**Background**

Many servers have only one network port, or ports that are already taken. Server builders and data-centre technicians need a dual-port gigabit Ethernet card that adds two copper ports through a free PCI Express x1 slot. They need 100,000 cards a year.

**Goals**

- Two RJ45 ports (IEC 60603-7), each 10, 100 or 1000 Mbit/s, with link, activity and speed visible from outside the server.
- All power from the slot: at most 5 W in total and 3 A at 3.3 V.
- Chips stay below 105 °C in air of 55 °C that moves along the card at 1.5 m/s.
- Mass at most 80 g.
- One chassis screw to undo when the card is swapped, with the server off.

**Constraints**

- PCI Express CEM, x1 edge connector: tab 1.57 mm thick, key 57.15 mm from the card's datum.
- Low-profile card: at most 68.9 mm high and 167.65 mm long, with parts at most 14.47 mm above the board and 2.67 mm below it.
- The server has full-height openings, for a bracket 120.02 x 18.42 x 0.86 mm. Its chassis screw, M3 or 6-32, sits 5.08 mm outside the bracket's outer face and 64.13 mm from the key.
- The same board must also serve low-profile servers with a different bracket.
- Each port withstands a 30 N push from a plug going in and a 50 N pull on a latched cable.
- 1500 V isolation between the cables and the card's logic.
- Indoor use, 0 to 55 °C, unsealed.

# The design

**What the slot, the cables and the air demand**

- Height is the tight dimension: 14.47 mm above the board and 2.67 mm below it.
- At 5 W the slot supplies 1.5 A at 3.3 V, half of what it allows. Wasteful power conversion would break the 5 W limit first.
- A controller for two gigabit ports gives off 2.9 W. From 55 °C to 105 °C it may rise 50 K, so its cooling must be better than 50 / 2.9 = 17 K/W.
- The cable loads are 30 N inwards and 50 N outwards, on either port.

**Two ports on one lane**

1. *One dual-port controller.* Two single-port chips would need two lanes or a switch chip, and an x1 slot has one lane. The controller is a 25 mm flip-chip package with 576 balls and a bare 10 x 10 mm die, 2.6 mm above the board.

2. *Jacks side by side.* Each jack is 13.2 mm high, so two stacked would stand 26.4 mm, far over the limit. They sit 21.1 mm apart, which leaves 4.1 mm of steel between their windows. With the spring fingers on its shield, a jack reaches about 14.3 mm.

3. *Everything in signal order.* Behind the jacks come the magnetics modules, then the controller, then the power inductors. The modules carry the 1500 V barrier, so high-voltage copper stays at the bracket end. The board ends up 118.2 mm long.

4. *A switching converter for the 1.0 V core.* The core draws an estimated 1.3 A. A linear regulator would burn 1.3 x (3.3 - 1.0) = 3.0 W, more than the whole card can spare. The price is two 3.3 uH inductors, one in the converter and one as input filter. They are only 3 mm high.

**A board for two kinds of server**

5. *Low-profile board, separate bracket.* The board is 68.9 mm high and carries the standard low-profile screw holes, 53.9 mm apart. Two screws change the bracket. A riveted bracket would tie each board to one kind of server.

6. *FR4, six layers, 1.57 mm.* The edge connector sets the thickness. Two signal layers, two grounds and two supply layers serve the ball grid and the three rails. The finger edge is bevelled at 20° over 1.3 mm on both faces, so it enters the connector easily.

**Threads in thin sheet**

7. *Steel bracket with ears under the board.* The standard fixes the sheet at 0.86 mm, which holds only 0.86 / 0.5 = 1.7 turns of an M3 thread. Collars drawn from the sheet add 0.9 mm, so the thread is 1.76 mm deep, or 3.5 turns. Pressed-in nuts would do the same with two more parts.

8. *M3 x 4 screws from above.* After the 1.57 mm board they reach 2.43 mm below it, inside the 2.67 mm at nominal size. The next common length, 5 mm, would reach 3.43 mm.

9. *Windows that earth the jacks.* Each is 17.0 x 13.75 mm and leaves 0.6 mm beside the jack and 0.3 mm above it. The shield's fingers bridge these gaps.

**Cooling a bare die**

10. *Aluminium sink, 35 x 34.25 x 5 mm, with 14 fins.* It has about 3,150 mm³ of metal, or 8.5 g. In copper it would weigh 28 g and bring the card to 87 g, over the 80 g limit.

11. *A phase-change film between die and sink.* It melts down to 0.05 mm. Over the die it adds 0.00005 / (2.3 x 0.0001) = 0.22 K/W, or 0.6 K at 2.9 W.

12. *A spring clip holds the sink.* Glue would grip only the 100 mm² die and would hinder rework. Sprung pins would add a pin and a spring at each hole. The clip is one part and needs two slots in the board. It lies in a channel across the fins, right over the die, and its legs hook under the board. The force is an estimated 24 N, or 0.24 MPa on the die.

13. *Hardened stainless strip, 0.4 x 6.4 mm.* Each arm carries 12 N at 12 mm from the edge of its seat. The stress is 12 x 12 / (6.4 x 0.4² / 6) = 840 MPa. Soft strip would yield, so the clip is formed soft and then hardened.

**Making 100,000 a year**

- Board: laminated, drilled, plated, etched, routed and bevelled. Inside corners are rounded for the router.
- Bracket: progressive die, then nickel. It has one sheet thickness, reliefs at the ends of the ear and rib bends, and drawn collars for roll-tapped threads.
- Heat sink: extruded, sawn, milled and black anodised. It needs one constant section, rounded fin tips, and straight cuts for the channel and the two end ledges.
- Clip: pierced and parted from strip of its own width, formed on a multi-slide, hardened and tumbled. Inside bend radii are 0.6 mm, 1.5 times the thickness.
- Bought: controller, shielded jacks with lamps, magnetics modules, inductors, 25 MHz crystal, film, screws with locking patch, and the small electronic parts, converter chip included (not in the model yet).

**Assembly, from the board outwards**

1. Reflow the small parts, the controller and the modules.
2. Insert the jacks from above and solder their tails, with the fingers masked.
3. Test the board and program its memories.
4. Stick the film to the sink and lay the sink on the die.
5. Lay the clip in the channel and press both hooks through their slots.
6. Slide the bracket over the jacks, with its ears under the board.
7. Drive the two screws from above.
8. Test both ports and all lamps.

**Check against the brief**

| Target | Verdict |
|---|---|
| Two ports at 10/100/1000 Mbit/s | To be tested; the parts are rated for it, but one 2.5 GT/s lane carries 2.0 Gbit/s less overhead, so not both ports at full rate at once; the buyer must say if that will do |
| Link, activity and speed visible | Met: two lamps in each jack's face |
| 5 W, 3 A at 3.3 V | Budget 4.3 W, so 4.3 / 3.3 = 1.3 A; to be measured |
| Chips below 105 °C | To be tested; an estimated 9 K/W gives 55 + 2.9 x 9 = 81 °C at the controller |
| Mass 80 g | 67 g as modelled; the board's copper and the small parts must fit in the other 13 g, still to be added up |
| One chassis screw | Met |
| x1 edge connector | Met: 1.57 mm tab, key at 57.15 mm |
| Low-profile card | Met in plan: 68.9 x 118.2 mm; parts nominally 14.3 mm above and 2.43 mm below, which leaves 0.17 and 0.24 mm for tolerances, yet to be summed |
| Full-height opening | Met: 120.02 x 18.42 x 0.86 mm; notch 5.08 mm from the face and 64.13 mm from the key |
| Low-profile servers | Met by the board: standard holes, bracket held by two screws; the shorter bracket is still to be designed |
| 30 N push, 50 N pull | To be tested |
| 1500 V isolation | To be tested; jacks and modules are rated for it |
| 0 to 55 °C | To be tested |

Weak spots that stay open:

- The fins stand across the air that runs along the card. If the temperature test disappoints, turning them is the first change.
- A cable's pull draws the bracket against the chassis wall, but a plug's push does not. The thin bracket then needs help from the key in the slot. How they share the 30 N must be worked out before release.
- At the top of the tolerance stack the clip presses with an estimated 35 N. Its stress is then 17.5 x 12 / 0.171 = 1,230 MPa, close to what hardened 420 stainless can take. The tight bend there adds more, so the stack must be narrowed or the arms made softer.
- A push along the clip's strap can unhook it, at an estimated 20 N or more. The hooks need more lap than their 1.5 mm, or a stop.
- There is no standby supply, so the card cannot wake a sleeping server. Whether it should is a question for the buyer.
- The controller's ball connections and the supply monitor's outputs must be checked against the data sheets before release. The reset line's load and the 64.13 mm must be checked against the CEM.

design.py (build123d, millimetres) builds the pieces and their assembly, and ends with product, the parts list, where each made piece names the folder of its shop programs. Its other words: joins: how the copies of a body hold; flexible: thin and springy; order: each copy with the way it comes from, and how far; show: about six seconds of the product at work; stands: false if it is held, hung or bolted down; mounted: what a wall, door or bench holds; part_of: the larger machine; yearly: how many are made in a year; spec: the ratings, loads, sizes and flows of such a product; tools: tool points with their payload.

FILE: design.py
"""Dual-port gigabit Ethernet card, PCI Express x1, low profile on a full-height bracket."""
from math import cos, radians, sin, tan

from build123d import *


# Board. x = 0 at the finger tips, y = 0 at the PCIe datum, 57.15 before the key; z = 0 underneath
BOARD_T, BOARD_H, BOARD_FRONT, BOARD_REAR = 1.57, 68.9, 1.0, 119.2
TAB_X, EDGE_X, FRONT_TAB = -4.5, -12.75, 15.0              # PCIe CEM: lower edges, tab at the bracket
BLOCKER = (33.35, 41.35)                                   # PCIe CEM: tab that keeps it out of PCI slots
FINGER_TAB = (45.0, 65.3)                                  # PCIe CEM: x1 edge connector
KEY_Y, KEY_W, KEY_DEPTH, TAB_CHAMFER = 57.15, 1.9, 8.4, 0.5
BEVEL_ANGLE, BEVEL_DEPTH = 20, 1.3
RECESS, RECESS_DEPTH = (-59.5, -18.2), 0.8                 # in the front edge, under the jacks
ROUTER_R = 0.8
SCREW_X, SCREW_Y, SCREW_HOLE = (-9.35, -63.25), 5.1, 3.2   # PCIe CEM: low-profile holes, 53.9 apart
TOOLING_HOLES, TOOLING_D = [(-9.1, 37.35), (-65.6, 116.4)], 3.8
CHIP_AT = (-41.5, 67.9)
CLIP_SLOT, CLIP_SLOT_Y = (3.8, 3.2), 19.3                  # plated slots either side of the controller
JACK_X, FACE_Y = (-49.4, -28.3), -1.9                      # ports A and B, flush with the bracket
MODULE_X, MODULE_Y = (-49.8, -28.4), 32.0
COIL_X, COIL_Y, CRYSTAL_AT = (-24.0, -57.3), 97.1, (-37.2, 47.0)

# Bracket, PCIe CEM full height. x as on the board, y = 0 on its outer face, z = 0 along its middle
SHEET, BEND_R, CORNER_R = 0.86, 0.45, 0.5
BRACKET_L, BRACKET_W, BRACKET_Z = 120.02, 18.42, 6.5       # its middle lies 6.5 over the board
TIP_X, TIP_W, TIP_R, NECK_X = 14.3, 10.19, 1.9, 7.2
HOLE_X, HOLE_D = 1.85, 4.42
JOG_X, JOG, FLANGE_W, FLANGE_DEPTH = -102.3, 2.54, 19.05, 11.43   # the flange's depths count from the outer face
NOTCH_W, NOTCH_DEPTH = 4.42, 5.08                          # PCIe CEM: 6-32 or M3 chassis screw, 64.13 from the key
SLOT_Z, SLOT_W, SLOT_DEPTH = -3.4, 3.05, 5.0
WINDOW_W, WINDOW_H, WINDOW_Z = 17.0, 13.75, 0.13           # one thickness from the bends
RIB, RIB_DEPTH = (-87.1, -10.2), 2.6
RELIEF_W, RELIEF_PAST = 1.5, 0.2
EAR_W, EAR_R, WEB_DEPTH = 7.6, 2.0, 4.0                    # ears under the board
THREAD, THREAD_PITCH, COLLAR_H = 3.0, 0.5, 0.9             # collars, extruded to the pitch diameter and roll tapped
BEND_OUT = BEND_R + SHEET
TOP_X = TIP_X - BRACKET_L
EAR_Z = -BRACKET_Z - BOARD_T                               # the face that the board lies on
EAR_HOLE = SCREW_Y - FACE_Y
EARS = (SCREW_X[1] - EAR_W / 2, SCREW_X[0] + EAR_W / 2)
FLANGE_ROOT, RIB_ROOT, EAR_ROOT = TOP_X + BEND_OUT, BRACKET_W / 2 - BEND_OUT, EAR_Z + BEND_R
FLANGE_TOP = BRACKET_W / 2 - JOG
FLANGE_TOE = FLANGE_TOP - FLANGE_W

# Controller and thermal pad
CHIP_W, BALLS, BALL_PITCH, BALL_H, SUBSTRATE_T = 25.0, 24, 1.0, 0.5, 1.2
DIE_W, DIE_T, CHIP_WATTS = 10.0, 0.9, 2.9
PAD_W, PAD_T, PAD_R = 12.0, 0.05, 1.0                      # a film of 0.25, as it lies once it has melted
CHIP_H = BALL_H + SUBSTRATE_T + DIE_T

# Heat sink
SINK_W, SINK_H, BASE_T, LEDGE_T, FINNED_W, CHANNEL_W = 35.0, 5.0, 2.0, 1.6, 28.0, 7.2
FINS, FIN_PITCH, FIN_ROOT, FIN_TIP, FIN_R = 14, 2.55, 1.1, 0.85, 0.4
SINK_L = (FINS - 1) * FIN_PITCH + FIN_ROOT
SINK_Z = CHIP_H + PAD_T

# Clip, as it sits; free, its arms stand higher. z = 0 on the floor of the sink's channel
CLIP_T, CLIP_W, CLIP_R = 0.4, 6.4, 0.6                     # stainless spring strip, formed soft for these tight bends
SEAT_HALF, ARM_ANGLE, PEAK_Y, LEG_LEAN = 4.2, 26, 16.8, 6
CLIP_WINDOW, CLIP_WINDOW_R, CLIP_WINDOW_AT = 2.5, 0.3, 4.9  # down the leg from the peak
SHOULDER_AT, TONGUE_AT, TONGUE_W = 7.9, 9.4, 2.7
KNEE_Z, KNEE_ANGLE, TONGUE_Y = 1.3, 32, 18.3               # over the board the tongue steps out, to lie on its slot's inner wall
HOOK_LAP, HOOK_RISE, POINT_W, POINT_L = 1.5, 40, 1.4, 1.0  # hook under the board, pointed to pass the slot
HOOK_Y = CLIP_SLOT_Y - CLIP_SLOT[1] / 2 - HOOK_LAP
CLIP_Z = SINK_Z + BASE_T

# Jack, RJ45 to IEC 60603-7, latch down. y = 0 at its face, z = 0 on the board
JACK_W, JACK_L, JACK_H, SHIELD_T = 15.8, 20.7, 13.2, 0.2
MOUTH_W, MOUTH_H, MOUTH_Z, MOUTH_DEPTH = 11.9, 6.8, 4.0, 8.7
LATCH_W, LATCH_Z, LATCH_DEPTH, CATCH_W, CATCH_Z, CATCH_DEPTH = 6.3, 2.05, 11.2, 4.06, 0.7, 2.4
LAMP_X, LAMP_Z, LAMP_W, LAMP_H, LAMP_L = 5.05, 1.95, 3.0, 2.0, 6.2
FINGER_W, FINGER_SLOT, FINGER_SLOT_L, FINGER_PITCH, SIDE_FINGER_Z = 2.3, 2.9, 8.4, 5.1, 6.6
FINGER_RISE, FINGER_END = 0.9, [(6.0, 0.5), (7.1, 1.0)]                    # (y, height off the shield)
FLAP_W, FLAP_FROM, REAR_FLAP_W, DIMPLE_AT = 2.5, 7.3, 3.5, (18.9, 3.4)
SLIT_W, ARCH_W, ARCH_H = 10.3, 12.5, 1.6                                   # in the shield's rear, which keeps 1.5 from the tails' pads
FOOT, FOOT_Z, REAR_Z = (3.5, 16.2), 0.3, 1.0                               # its lower edge, along the sides and behind them
EARTH_TAB_Z, EARTH_TAB_W, EARTH_TAB_L, EARTH_TAB_X = 7.9, 2.2, 6.0, 5.35   # a plug of 11.68 bends each tab by 0.5
CONTACT_PITCH, WIRE, TAIL_L = 1.02, 0.45, 3.0
CONTACT_PATH = [(12.2, 12.0), (2.0, 12.0), (2.0, 11.1), (9.7, 9.2)]        # (y, z) along the roof and back; a plug lifts it by 0.6
TAILS = [((k - 3.5) * 1.27, 16.85 + k % 2 * 2.54) for k in range(8)]       # contacts 1 to 8
PEGS, PEG_HOLE = [(-5.715, 10.5), (5.715, 10.5)], 3.2
LEGS, LEG_HOLE = [(s * (JACK_W - SHIELD_T) / 2, 13.4) for s in (-1, 1)], 1.5
LAMP_LEADS, TAIL_HOLE = [(-1.15, 5.6), (1.15, 5.6)], 0.9

# Magnetics module, 24 leads
MODULE_W, MODULE_L, MODULE_H, MODULE_GAP, MODULE_FOOT = 17.6, 12.2, 6.0, 1.4, 9.5
LEADS, LEAD_PITCH, LEAD_W, LEAD_T, LEAD_Z, LEAD_SPAN = 12, 1.27, 0.45, 0.25, 2.4, 16.0

# Power inductor and crystal
COIL_W, COIL_L, COIL_H, COIL_TERMINAL = 6.6, 6.9, 3.0, 3.0
CRYSTAL_W, CRYSTAL_L, CRYSTAL_H = 3.2, 5.0, 1.0

# Screw, JIS B 1111 pan head M3 x 4: it locates the board within 0.1, and its tip stays within the 2.67 allowed under a card
HEAD_D, HEAD_H, SCREW_L = 5.2, 2.0, 4.0

ON_FLOOR = (Align.CENTER, Align.CENTER, Align.MIN)
FROM_FACE = (Align.CENTER, Align.MIN, Align.MIN)


def rounded(corners):
    """A face from corners (u, v, radius)."""
    face = Face(Wire.make_polygon([c[:2] for c in corners]))
    for u, v, r in corners:
        if r:
            face = face.fillet_2d(r, [face.vertices().sort_by_distance((u, v, 0))[0]])
    return face if face.normal_at().Z > 0 else -face


def board_outline():
    (b0, b1), (f0, f1), (r0, r1) = BLOCKER, FINGER_TAB, RECESS
    k0, k1, c, back = KEY_Y - KEY_W / 2, KEY_Y + KEY_W / 2, TAB_CHAMFER, BOARD_FRONT + RECESS_DEPTH
    return rounded([
        (-BOARD_H, BOARD_FRONT, 0), (r0 - RECESS_DEPTH, BOARD_FRONT, 0), (r0, back, ROUTER_R),
        (r1, back, ROUTER_R), (r1 + RECESS_DEPTH, BOARD_FRONT, 0),
        (TAB_X, BOARD_FRONT, 0), (TAB_X, FRONT_TAB, 0), (EDGE_X, FRONT_TAB, 1.2),
        (EDGE_X, b0, 1.2), (TAB_X, b0, 0), (TAB_X, b1, 0), (EDGE_X, b1, 1.7), (EDGE_X, f0, 1.7),
        (-c, f0, 0), (0, f0 + c, 0), (0, k0 - c, 0), (-c, k0, 0), (-KEY_DEPTH, k0, 0.9),
        (-KEY_DEPTH, k1, 0.9), (-c, k1, 0), (0, k1 + c, 0), (0, f1 - c, 0), (-c, f1, 0),
        (EDGE_X, f1, 1.2), (EDGE_X, BOARD_REAR, 0), (-BOARD_H, BOARD_REAR, 0)])


def make_board():
    with BuildPart() as board:
        with BuildSketch():
            add(board_outline())
            with Locations([(x, SCREW_Y) for x in SCREW_X]):
                Circle(SCREW_HOLE / 2, mode=Mode.SUBTRACT)
            with Locations(TOOLING_HOLES):
                Circle(TOOLING_D / 2, mode=Mode.SUBTRACT)
            with Locations(CHIP_AT), GridLocations(0, 2 * CLIP_SLOT_Y, 1, 2):
                SlotOverall(*CLIP_SLOT, mode=Mode.SUBTRACT)
            lamp_leads = [(s * LAMP_X + x, y) for s in (-1, 1) for x, y in LAMP_LEADS]
            for places, d in ((PEGS, PEG_HOLE), (LEGS, LEG_HOLE), (TAILS + lamp_leads, TAIL_HOLE)):
                with Locations([(x, FACE_Y) for x in JACK_X]), Locations(places):
                    Circle(d / 2, mode=Mode.SUBTRACT)
        extrude(amount=BOARD_T)
        rise = BEVEL_DEPTH * tan(radians(BEVEL_ANGLE))
        with BuildSketch(Plane.XZ):
            Polygon((-BEVEL_DEPTH, 0), (0, 0), (0, rise), align=None)
            Polygon((-BEVEL_DEPTH, BOARD_T), (0, BOARD_T - rise), (0, BOARD_T), align=None)
        extrude(amount=-BOARD_REAR, mode=Mode.SUBTRACT)
    return board.part


def bracket_edge(side, span, root, jog_z):
    """One long edge of the face as corners (z, x, radius): from the tip to a flange, and from it to the top."""
    edge, floor, r = side * BRACKET_W / 2, root - side * RELIEF_PAST, RELIEF_W / 2 - 0.05
    near, far = span[1] + RELIEF_W, span[0] - RELIEF_W
    return ([(side * TIP_W / 2, TIP_X, TIP_R), (side * TIP_W / 2, NECK_X, CORNER_R),
             (edge, NECK_X - (BRACKET_W - TIP_W) / 2, CORNER_R), (edge, near, CORNER_R), (floor, near, r), (floor, span[1], RELIEF_PAST / 2)],
            [(floor, span[0], RELIEF_PAST / 2), (floor, far, r), (edge, far, CORNER_R),
             (edge, JOG_X + FLANGE_W + JOG - BRACKET_W, CORNER_R), (jog_z, JOG_X, CORNER_R)])


RIB_EDGE = bracket_edge(1, RIB, RIB_ROOT, FLANGE_TOP)
EAR_EDGE = bracket_edge(-1, EARS, EAR_ROOT, FLANGE_TOE)
# The three flanges beyond their bends, as corners (along the bend, depth from the outer face, radius)
RIB_CORNERS = [(RIB[1], RIB_DEPTH, CORNER_R), (RIB[0], RIB_DEPTH, CORNER_R)]
EAR_CORNERS = [(EARS[1], EAR_HOLE + EAR_W / 2, EAR_R), (EARS[1] - EAR_W, EAR_HOLE + EAR_W / 2, EAR_R),
               (EARS[1] - EAR_W, WEB_DEPTH, 1), (EARS[0] + EAR_W, WEB_DEPTH, 1),
               (EARS[0] + EAR_W, EAR_HOLE + EAR_W / 2, EAR_R), (EARS[0], EAR_HOLE + EAR_W / 2, EAR_R)]
NOTCH_TOP = (NOTCH_W - BRACKET_W) / 2
FLANGE_CORNERS = [(FLANGE_TOP, FLANGE_DEPTH, 1), (SLOT_Z + SLOT_W / 2, FLANGE_DEPTH, CORNER_R),
                  (SLOT_Z + SLOT_W / 2, FLANGE_DEPTH - SLOT_DEPTH, 1), (SLOT_Z - SLOT_W / 2, FLANGE_DEPTH - SLOT_DEPTH, 1),
                  (SLOT_Z - SLOT_W / 2, FLANGE_DEPTH, CORNER_R), (FLANGE_TOE, FLANGE_DEPTH, 1.2),
                  (FLANGE_TOE, NOTCH_DEPTH + NOTCH_W / 2, 1), (NOTCH_TOP, NOTCH_DEPTH + NOTCH_W / 2, 2.2),
                  (NOTCH_TOP, NOTCH_DEPTH - NOTCH_W / 2, 2.2), (FLANGE_TOE, NOTCH_DEPTH - NOTCH_W / 2, CORNER_R)]


def make_bracket():
    upper = [*RIB_EDGE[0], (RIB_ROOT, RIB[1], 0), (RIB_ROOT, RIB[0], 0), *RIB_EDGE[1], (FLANGE_TOP, FLANGE_ROOT, 0)]
    lower = [*EAR_EDGE[0], (EAR_ROOT, EARS[1], 0), (EAR_ROOT, EARS[0], 0), *EAR_EDGE[1], (FLANGE_TOE, FLANGE_ROOT, 0)]
    with BuildPart() as bracket:
        with BuildSketch(Plane.ZX):
            add(rounded(upper + lower[::-1]))
            with Locations((0, HOLE_X)):
                Circle(HOLE_D / 2, mode=Mode.SUBTRACT)
            with Locations([(WINDOW_Z, x) for x in JACK_X]):
                RectangleRounded(WINDOW_H, WINDOW_W, CORNER_R, mode=Mode.SUBTRACT)
        extrude(amount=SHEET)
        # bends: quarter rings
        for plane, centre, quarter, length in (
                (Plane.YZ.offset(RIB[0]), (BEND_OUT, RIB_ROOT), (Align.MAX, Align.MIN), RIB[1] - RIB[0]),
                (Plane.YZ.offset(EARS[0]), (BEND_OUT, EAR_ROOT), Align.MAX, EARS[1] - EARS[0]),
                (Plane.XY.offset(FLANGE_TOE), (FLANGE_ROOT, -BEND_R), (Align.MAX, Align.MIN), FLANGE_W)):
            with BuildSketch(plane), Locations(centre):
                Circle(BEND_OUT)
                Circle(BEND_R, mode=Mode.SUBTRACT)
                Rectangle(BEND_OUT, BEND_OUT, align=quarter, mode=Mode.INTERSECT)
            extrude(amount=length)
        # stiffening rib, ears and screw flange
        for plane, (start, end), root, corners in (
                (Plane.XY.offset(BRACKET_W / 2 - SHEET), RIB, BEND_OUT, RIB_CORNERS),
                (Plane.XY.offset(EAR_Z - SHEET), EARS, BEND_OUT, EAR_CORNERS),
                (Plane((TOP_X, 0, 0), (0, 0, 1), (1, 0, 0)), (FLANGE_TOE, FLANGE_TOP), BEND_R, FLANGE_CORNERS)):
            with BuildSketch(plane):
                add(rounded([(end, root, 0), *corners, (start, root, 0)]))
            extrude(amount=SHEET)
        with Locations([(x, EAR_HOLE, EAR_Z - SHEET - COLLAR_H) for x in SCREW_X]):
            Cylinder((THREAD + SHEET) / 2, COLLAR_H, align=ON_FLOOR)
            Cylinder(THREAD / 2, COLLAR_H + SHEET, align=ON_FLOOR, mode=Mode.SUBTRACT)
    return bracket.part


def sink_section():
    """The extruded section as corners (y, z, radius): a base, and tapered fins with round roots and tips."""
    corners = []
    for k in range(FINS):
        y = (k - (FINS - 1) / 2) * FIN_PITCH
        corners += [(y - FIN_ROOT / 2, BASE_T, FIN_R), (y - FIN_TIP / 2, SINK_H, FIN_R),
                    (y + FIN_TIP / 2, SINK_H, FIN_R), (y + FIN_ROOT / 2, BASE_T, FIN_R)]
    return [(-SINK_L / 2, 0, FIN_R), (-SINK_L / 2, BASE_T, 0), *corners[1:-1], (SINK_L / 2, BASE_T, 0), (SINK_L / 2, 0, FIN_R)]


def make_heat_sink():
    with BuildPart() as sink:
        with BuildSketch(Plane.YZ):
            add(rounded(sink_section()))
        extrude(amount=SINK_W / 2, both=True)
        with Locations((0, 0, BASE_T)):
            Box(CHANNEL_W, SINK_L, SINK_H, align=ON_FLOOR, mode=Mode.SUBTRACT)
        with Locations((0, 0, LEDGE_T)), GridLocations((SINK_W + FINNED_W) / 2, 0, 2, 1):
            Box((SINK_W - FINNED_W) / 2, SINK_L, SINK_H, align=ON_FLOOR, mode=Mode.SUBTRACT)
    return sink.part


def clip_corners():
    """Half of the strip's middle line (y, z): seat, peak, the two bends of the step, heel, and the hook's tip under the board."""
    seat, rise = Vector(SEAT_HALF, CLIP_T / 2), radians(HOOK_RISE)
    peak = seat + Vector(1, tan(radians(ARM_ANGLE))) * (PEAK_Y - SEAT_HALF)
    knee = peak + Vector(tan(radians(LEG_LEAN)), -1) * (peak.Y + CLIP_Z - KNEE_Z)
    shin = knee + Vector(1, -1 / tan(radians(KNEE_ANGLE))) * (TONGUE_Y - knee.X)
    tip = Vector(HOOK_Y, -CLIP_Z - BOARD_T) - Vector(sin(rise), cos(rise)) * CLIP_T / 2
    heel = tip + Vector(1, -tan(rise)) * (TONGUE_Y - tip.X)
    return [seat, peak, knee, shin, heel, tip]


def make_clip():
    seat, peak, *_, heel, tip = corners = clip_corners()
    # their y runs down the leg, and back from the hook's tip
    leg, hook = (Plane((0, at.X, at.Y), (1, 0, 0), (0, cos(radians(lean)), sin(radians(lean))))
                 for at, lean in ((peak, LEG_LEAN), (tip, 90 - HOOK_RISE)))
    with BuildPart() as clip:
        with BuildSketch(Plane.YZ):
            with BuildLine():
                FilletPolyline((0, seat.Y), *corners, radius=CLIP_R + CLIP_T / 2)
            trace(line_width=CLIP_T)
        extrude(amount=CLIP_W / 2, both=True)
        with BuildSketch(leg):
            with Locations((0, CLIP_WINDOW_AT)):
                RectangleRounded(CLIP_WINDOW, CLIP_WINDOW, CLIP_WINDOW_R)
        extrude(amount=CLIP_T, both=True, mode=Mode.SUBTRACT)
        with BuildSketch(leg):
            end = (heel - peak).length + 1
            Polygon((CLIP_W / 2, SHOULDER_AT), (CLIP_W / 2, end), (TONGUE_W / 2, end), (TONGUE_W / 2, TONGUE_AT), align=None)
            mirror(about=Plane.YZ)
        extrude(amount=2 * HOOK_LAP, both=True, mode=Mode.SUBTRACT)
        with BuildSketch(hook):
            Polygon((POINT_W / 2, 0), (TONGUE_W / 2, 0), (TONGUE_W / 2, POINT_L), align=None)
            mirror(about=Plane.YZ)
        extrude(amount=CLIP_T, both=True, mode=Mode.SUBTRACT)
        mirror(about=Plane.XZ)
    return clip.part


def make_thermal_pad():
    with BuildPart() as pad:
        with BuildSketch():
            RectangleRounded(PAD_W, PAD_W, PAD_R)
        extrude(amount=PAD_T)
    return pad.part


def make_controller():
    with BuildPart() as chip:
        field = (BALLS - 0.5) * BALL_PITCH
        Box(field, field, BALL_H, align=ON_FLOOR)
        with Locations((0, 0, BALL_H)):
            Box(CHIP_W, CHIP_W, SUBSTRATE_T, align=ON_FLOOR)
        with Locations((0, 0, BALL_H + SUBSTRATE_T)):
            Box(DIE_W, DIE_W, DIE_T, align=ON_FLOOR)
    return chip.part


def make_jack_contacts():
    """Eight spring wires: a tail, a run along the roof, and a beam that slopes back into the mouth."""
    fan, roof = CONTACT_PATH[0]
    with BuildPart() as contacts:
        for k, (x, y) in enumerate(TAILS):
            beam_x = (k - 3.5) * CONTACT_PITCH
            with BuildSketch(Plane.YZ.offset(beam_x)):
                with BuildLine():
                    Polyline(CONTACT_PATH)
                    offset(amount=WIRE / 2)
                make_face()
            extrude(amount=WIRE / 2, both=True)
            with BuildSketch(Plane.XY.offset(roof)):
                Polygon((beam_x - WIRE / 2, fan), (beam_x + WIRE / 2, fan), (x + WIRE / 2, y), (x - WIRE / 2, y), align=None)
            extrude(amount=WIRE / 2, both=True)
            with Locations((x, y, -TAIL_L)):
                Box(WIRE, WIRE, TAIL_L + roof + WIRE / 2, align=ON_FLOOR)
    return contacts.part


def make_jack_lamp():
    with BuildPart() as lamp:
        with BuildSketch(Plane.XZ.offset(-SHIELD_T)), Locations((0, LAMP_Z)):
            RectangleRounded(LAMP_W, LAMP_H, 0.5)
        extrude(amount=-LAMP_L)
        with Locations([(x, y, -TAIL_L) for x, y in LAMP_LEADS]):
            Box(WIRE, WIRE, TAIL_L + LAMP_Z, align=ON_FLOOR)
    return lamp.part


def make_jack_housing():
    contacts, lamp = make_jack_contacts(), make_jack_lamp()
    with BuildPart() as housing:
        with Locations((0, SHIELD_T)):
            Box(JACK_W - 2 * SHIELD_T, JACK_L - 2 * SHIELD_T, JACK_H - SHIELD_T, align=FROM_FACE)
        with Locations([(x, y, -TAIL_L) for x, y in PEGS]):
            Cylinder(PEG_HOLE / 2 - 0.05, TAIL_L, align=ON_FLOOR)
        # mouth, latch slot, the slot between the catches, and the room behind them
        for width, front, back, low, high in ((MOUTH_W, 0, MOUTH_DEPTH, MOUTH_Z, MOUTH_Z + MOUTH_H),
                                              (LATCH_W, 0, CATCH_DEPTH, LATCH_Z, MOUTH_Z),
                                              (CATCH_W, 0, CATCH_DEPTH, CATCH_Z, LATCH_Z),
                                              (LATCH_W, CATCH_DEPTH, LATCH_DEPTH, CATCH_Z, MOUTH_Z + 1)):
            with Locations((0, front, low)):
                Box(width, back - front, high - low, align=FROM_FACE, mode=Mode.SUBTRACT)
        # comb that guides the contacts
        with Locations((0, 1.5, MOUTH_Z + 3)), GridLocations(CONTACT_PITCH, 0, len(TAILS), 1):
            Box(WIRE + 0.1, MOUTH_DEPTH, MOUTH_H - 1.4, align=FROM_FACE, mode=Mode.SUBTRACT)
        # grooves for the shield's earthing tabs
        with Locations((0, EARTH_TAB_L / 2, EARTH_TAB_Z)):
            Box(MOUTH_W + 4 * SHIELD_T, EARTH_TAB_L + 2, EARTH_TAB_W + 2 * SHIELD_T, mode=Mode.SUBTRACT)
        add(contacts, mode=Mode.SUBTRACT)
        with GridLocations(2 * LAMP_X, 0, 2, 1):
            add(lamp, mode=Mode.SUBTRACT)
    return housing.part

def make_shield_finger(gap):
    """A spring finger along y on z = 0, its round tip turned up, as the window's edge holds it down to gap."""
    root = SHIELD_T / 2
    knee = root + (SHEET - root) * (FINGER_RISE + root) / gap
    with BuildPart() as finger:
        with BuildSketch(Plane.YZ):
            with BuildLine():
                FilletPolyline((root, -root), (knee, FINGER_RISE), *FINGER_END, radius=1.5)
            trace(line_width=SHIELD_T)
        extrude(amount=FINGER_W / 2, both=True)
        with BuildSketch():
            RectangleRounded(FINGER_W + 0.1, 2 * FINGER_END[-1][0], 1)
        extrude(amount=2, both=True, mode=Mode.INTERSECT)
    return finger.part


def make_jack_shield():
    t = SHIELD_T
    top, rear, mouth = JACK_H - t, JACK_L - t, MOUTH_W / 2
    top_finger = make_shield_finger(BRACKET_Z + WINDOW_Z + WINDOW_H / 2 - JACK_H)
    side_finger = make_shield_finger((WINDOW_W - JACK_W) / 2)
    sides = [Location((s * JACK_W / 2, 0, SIDE_FINGER_Z), (0, s * 90, 0)) for s in (-1, 1)]
    with BuildPart() as finger_slot:
        with BuildSketch(), Locations((0, FINGER_SLOT_L / 2 + t)):
            RectangleRounded(FINGER_SLOT, FINGER_SLOT_L - 2 * t, 0.5)
        extrude(amount=-t)
    with BuildPart() as shield:
        Box(JACK_W, JACK_L, JACK_H, align=FROM_FACE)
        fillet(shield.edges().group_by(Axis.Z)[-1] + shield.edges().filter_by(Axis.Z), t)
        # flaps of the top and the rear, folded over the sides and locked by dimples
        with BuildSketch(Plane.YZ):
            Polygon((FLAP_FROM, top), (FLAP_FROM + FLAP_W, top - FLAP_W), (rear - FLAP_W - t, top - FLAP_W), (rear - t, top), align=None)
            Polygon((rear, top - t), (rear - FLAP_W, top - FLAP_W - t), (rear - REAR_FLAP_W, top - FLAP_W - t),
                    (rear - REAR_FLAP_W, REAR_Z), (rear, REAR_Z), align=None)
        extrude(amount=JACK_W / 2 + t, both=True)
        with Locations((0, *DIMPLE_AT)):
            Box(JACK_W + 4 * t, 1, 1)
        with Locations((0, t)):
            Box(JACK_W - 2 * t, JACK_L - 2 * t, top, align=FROM_FACE, mode=Mode.SUBTRACT)
        # lower edge, clear of the board's tracks, and the seam between the top and the sides
        with BuildSketch(Plane.YZ):
            Polygon((FOOT[0], 0), (JACK_L, 0), (JACK_L, REAR_Z), (FOOT[1], REAR_Z), (FOOT[1], FOOT_Z), (FOOT[0], FOOT_Z), align=None)
            with Locations((2 * t, top)):
                Rectangle(FLAP_FROM - 2 * t, t, align=(Align.MIN, Align.MAX))
        extrude(amount=JACK_W, both=True, mode=Mode.SUBTRACT)
        # opening round the mouth, the latch and the lamps
        for width, low, high in ((MOUTH_W + 4 * t, LAMP_Z, MOUTH_Z + MOUTH_H + t), (CATCH_W + 4 * t, CATCH_Z - t, LAMP_Z),
                                 (2 * (LAMP_X + t) + LAMP_W, LAMP_Z - LAMP_H / 2, LAMP_Z + LAMP_H / 2)):
            with Locations((0, 0, low)):
                Box(width, t, high - low, align=FROM_FACE, mode=Mode.SUBTRACT)
        # tabs that earth a shielded plug
        with BuildSketch(Plane.XY.offset(EARTH_TAB_Z)):
            Polygon((mouth + t, 0), (mouth + 3 * t, 0), (mouth + 3 * t, t), (mouth + 2 * t, t),
                    (EARTH_TAB_X + t, EARTH_TAB_L), (EARTH_TAB_X + 2 * t, EARTH_TAB_L + 3 * t),
                    (EARTH_TAB_X + t, EARTH_TAB_L + 3 * t), (EARTH_TAB_X, EARTH_TAB_L), align=None)
            mirror(about=Plane.YZ)
        extrude(amount=EARTH_TAB_W / 2, both=True)
        # slit along the rear fold, arch over the tails
        with Locations((0, JACK_L, JACK_H)):
            Box(SLIT_W, 4 * t, 4 * t, mode=Mode.SUBTRACT)
        with BuildSketch(Plane.XZ.offset(-rear)), Locations((0, REAR_Z)):
            Trapezoid(ARCH_W + 2 * (ARCH_H - REAR_Z), ARCH_H - REAR_Z, 45, align=(Align.CENTER, Align.MIN))
        extrude(amount=-t, mode=Mode.SUBTRACT)
        for faces, finger in (([(0, 0, JACK_H)], top_finger), (sides, side_finger)):
            with Locations(faces), GridLocations(FINGER_PITCH, 0, 2, 1):
                add(finger_slot.part, mode=Mode.SUBTRACT)
                add(finger)
        with Locations([(x, y, -TAIL_L) for x, y in LEGS]):
            Box(t, LEG_HOLE - t, TAIL_L + FOOT_Z, align=ON_FLOOR)
    return shield.part


def make_module_case():
    with BuildPart() as case:
        with Locations((0, 0, MODULE_GAP)):
            Box(MODULE_W, MODULE_L, MODULE_H - MODULE_GAP, align=ON_FLOOR)
        fillet(case.edges().filter_by(Axis.Z), 0.4)
        with GridLocations(MODULE_W - 1, 0, 2, 1):         # end standoffs
            Box(1, MODULE_FOOT, MODULE_GAP, align=ON_FLOOR)
        with Locations((MODULE_W / 2 - 2, MODULE_L / 2 - 2, MODULE_H)):   # pin 1 dimple
            Cylinder(0.8, 0.3, mode=Mode.SUBTRACT)
    return case.part


def make_module_leads():
    wall, toe = MODULE_L / 2, LEAD_SPAN / 2
    with BuildPart() as lead:
        with BuildSketch(Plane.YZ):
            with BuildLine():
                FilletPolyline((wall, LEAD_Z), (wall + 0.6, LEAD_Z), (toe - 0.9, LEAD_T / 2), (toe, LEAD_T / 2), radius=0.3)
            trace(line_width=LEAD_T)
        extrude(amount=LEAD_W / 2, both=True)
        mirror(about=Plane.XZ)
    with BuildPart() as leads, GridLocations(LEAD_PITCH, 0, LEADS, 1):
        add(lead.part)
    return leads.part


def make_inductor():
    with BuildPart() as coil:
        with BuildSketch():
            RectangleRounded(COIL_W, COIL_L, 0.7)
        extrude(amount=COIL_H)
        Box(COIL_TERMINAL, COIL_L + 0.5, COIL_H * 0.6, align=ON_FLOOR)
    return coil.part


def make_crystal():
    with BuildPart() as crystal:
        for inset, height in ((0, CRYSTAL_H - 0.2), (0.4, CRYSTAL_H)):   # ceramic base, metal lid
            with BuildSketch():
                RectangleRounded(CRYSTAL_W - inset, CRYSTAL_L - inset, 0.4)
            extrude(amount=height)
    return crystal.part


def make_screw():
    with BuildPart() as screw:
        Cylinder(HEAD_D / 2, HEAD_H, align=ON_FLOOR)
        fillet(screw.edges().sort_by(Axis.Z)[-1], 1.1)
        Cylinder(THREAD / 2, SCREW_L, align=(Align.CENTER, Align.CENTER, Align.MAX))
        for plane in (Plane.XZ, Plane.YZ):
            with BuildSketch(plane):
                Polygon((-1.6, HEAD_H), (-0.5, 0.5), (0.5, 0.5), (1.6, HEAD_H), align=None)   # cross recess
            extrude(amount=0.35, both=True, mode=Mode.SUBTRACT)
    return screw.part


if __name__ == "__main__":
    TOP = -FLANGE_TOE - BRACKET_Z                          # the board's top, with the flange's toe on the floor
    jacks = [Location((x, FACE_Y, TOP)) for x in JACK_X]
    modules = [Location((x, MODULE_Y, TOP)) for x in MODULE_X]
    housing, shield, contacts, lamp = make_jack_housing(), make_jack_shield(), make_jack_contacts(), make_jack_lamp()
    case, leads, coil, screw = make_module_case(), make_module_leads(), make_inductor(), make_screw()
    assembly = Compound(children=[
        Location((0, 0, TOP - BOARD_T)) * make_board(),  # Board-1
        Location((0, FACE_Y, TOP + BRACKET_Z)) * make_bracket(),  # Bracket-1
        Location((*CHIP_AT, TOP)) * make_controller(),  # Controller-1
        Location((*CHIP_AT, TOP + CHIP_H)) * make_thermal_pad(),  # Thermal pad-1
        Location((*CHIP_AT, TOP + SINK_Z)) * make_heat_sink(),  # Heat sink-1
        Location((*CHIP_AT, TOP + CLIP_Z)) * make_clip(),  # Spring clip-1
        *[place * housing for place in jacks],  # Jack housing
        *[place * shield for place in jacks],  # Jack shield
        *[place * contacts for place in jacks],  # Jack contacts
        *[place * Location((-LAMP_X, 0, 0)) * lamp for place in jacks],  # Link LED
        *[place * Location((LAMP_X, 0, 0)) * lamp for place in jacks],  # Speed LED
        *[place * case for place in modules],  # Magnetics module
        *[place * leads for place in modules],  # Magnetics leads
        *[Location((x, COIL_Y, TOP)) * coil for x in COIL_X],  # Power inductor
        Location((*CRYSTAL_AT, TOP)) * make_crystal(),  # Crystal-1
        *[Location((x, SCREW_Y, TOP)) * screw for x in SCREW_X],  # Screw
    ])

CARD_WATTS = 4.3
JACK = "RJ45 jack 8P8C, shielded, latch down, 1500 V, with a green LED and a two-colour green/orange LED"
MODULE = "1000BASE-T magnetics module, 24 leads, 1500 V"
JACK_PARTS = ["Jack housing", "Jack shield", "Jack contacts", "Link LED", "Speed LED"]
REFLOWED = ["Controller-1", "Power inductor-1", "Power inductor-2", "Crystal-1"]
product = {
    "name": "Dual-port gigabit Ethernet card, PCIe x1",
    "yearly": 100000,
    "part_of": "server",
    "stands": False,
    "mounted": ["Bracket-1"],                              # the host's slot holds the board as well
    "pieces": {
        "Board": {"folder": "board", "material": "FR4", "finish": "green solder mask"},
        "Bracket": {"folder": "bracket", "material": "steel DC01", "finish": "nickel",
                    "threads": [{"male": False, "d": THREAD, "pitch": THREAD_PITCH, "from": [x, EAR_HOLE, EAR_Z],
                                 "to": [x, EAR_HOLE, EAR_Z - SHEET - COLLAR_H]} for x in SCREW_X]},
        "Heat sink": {"folder": "heat_sink", "material": "aluminium 6063-T6", "finish": "black anodised"},
        "Spring clip": {"folder": "spring_clip", "material": "stainless steel 420", "finish": "stainless steel", "flexible": True},
        # it comes cut on its liner, and sticks by its own tack
        "Thermal pad": {"bought": "phase-change thermal pad 12 x 12, Honeywell PCM45F, 2.3 W/m K", "finish": "grey rubber", "grams": 0.08},
        "Controller": {"bought": f"Intel 82576EB dual gigabit Ethernet controller chip, FCBGA-576 25 x 25, {CHIP_WATTS} W",
                       "finish": "dark green plastic", "grams": 3},
        "Jack housing": {"bought": JACK, "material": "PBT-GF30 V0", "finish": "black plastic", "grams": 3.5},
        "Jack shield": {"bought": JACK, "material": "brass C260", "finish": "nickel", "grams": 1.8},
        "Jack contacts": {"bought": JACK, "material": "phosphor bronze", "finish": "gold", "grams": 0.5},
        "Link LED": {"bought": JACK, "finish": "#3f8f68 plastic", "grams": 0.05},
        "Speed LED": {"bought": JACK, "finish": "#b8b8b0 plastic", "grams": 0.05},
        "Magnetics module": {"bought": MODULE, "finish": "black plastic", "grams": 2},
        "Magnetics leads": {"bought": MODULE, "material": "phosphor bronze", "finish": "tin", "grams": 0.1},
        "Power inductor": {"bought": "moulded power inductor 3.3 uH 6 A, 7 x 6.6 x 3", "finish": "#6e716c plastic", "grams": 0.8},
        "Crystal": {"bought": "crystal 25 MHz 30 ppm 18 pF, 5 x 3.2", "finish": "nickel", "grams": 0.05},
        "Screw": {"bought": "pan head screw M3x4, JIS B 1111, cross recess, with locking patch", "material": "cold-heading steel C10C", "finish": "nickel",
                  "threads": [{"male": True, "d": THREAD, "pitch": THREAD_PITCH, "from": [0, 0, 0], "to": [0, 0, -SCREW_L]}]},
    },
    "joins": [*[[part, "Board-1", "solder"] for part in REFLOWED], ["Thermal pad-1", "Heat sink-1", "glue"], ["Spring clip-1", "Board-1", "snap"],
              *[[f"{part}-{n}", "Board-1", "solder"] for n in (1, 2) for part in (*JACK_PARTS[1:], "Magnetics leads")]],
    "order": [
        {"put": ["Board-1"]},
        {"put": REFLOWED, "from": [0, 0, 1], "travel": 10},
        *[{"put": [f"Magnetics module-{n}", f"Magnetics leads-{n}"], "from": [0, 0, 1], "travel": 10} for n in (1, 2)],
        *[{"put": [f"{part}-{n}" for part in JACK_PARTS], "from": [0, 0, 1], "travel": 20} for n in (1, 2)],
        {"group": "sink", "steps": [{"put": ["Heat sink-1"]}, {"put": ["Thermal pad-1"], "from": [0, 0, -1], "travel": 10}]},
        {"put": ["@sink"], "from": [0, 0, 1], "travel": 15},
        {"put": ["Spring clip-1"], "from": [0, 0, 1], "travel": 20},
        {"put": ["Bracket-1"], "from": [0, -1, 0], "travel": 20},
        {"put": ["Screw-1", "Screw-2"], "from": [0, 0, 1], "travel": 20},
    ],
    "show": [{"light": True, "seconds": 2}, {"light": False, "seconds": 0.5}, {"light": True, "seconds": 0.5},
             {"light": False, "seconds": 0.5}, {"light": True, "seconds": 2.5}],
    "spec": {
        "mates": [["Board-1", "PCIe card"], ["Bracket-1", "PCIe bracket"], ["Jack housing-1", "RJ45 jack"]],
        "swap": {"pull": [-1, 0, 0], "grip": "Bracket-1", "tools": True},
        # the bracket has no vents: the host's air passes over the card and leaves by the chassis
        "air": {"in": [0, 1, 0], "watts": CARD_WATTS, "rise": 12, "m_s": 1.5},
        "loads": [{"on": "Jack housing-1", "newtons": 30, "way": [0, 1, 0]},    # a plug going in
                  {"on": "Jack housing-1", "newtons": 50, "way": [0, -1, 0]}],  # a pull on a latched cable, IEC 60603-7
        "size": [BOARD_REAR - FACE_Y + FLANGE_DEPTH, BRACKET_L, FLANGE_W + JOG],
        "volts": 3.3, "watts": CARD_WATTS, "grams": 67,
    },
}
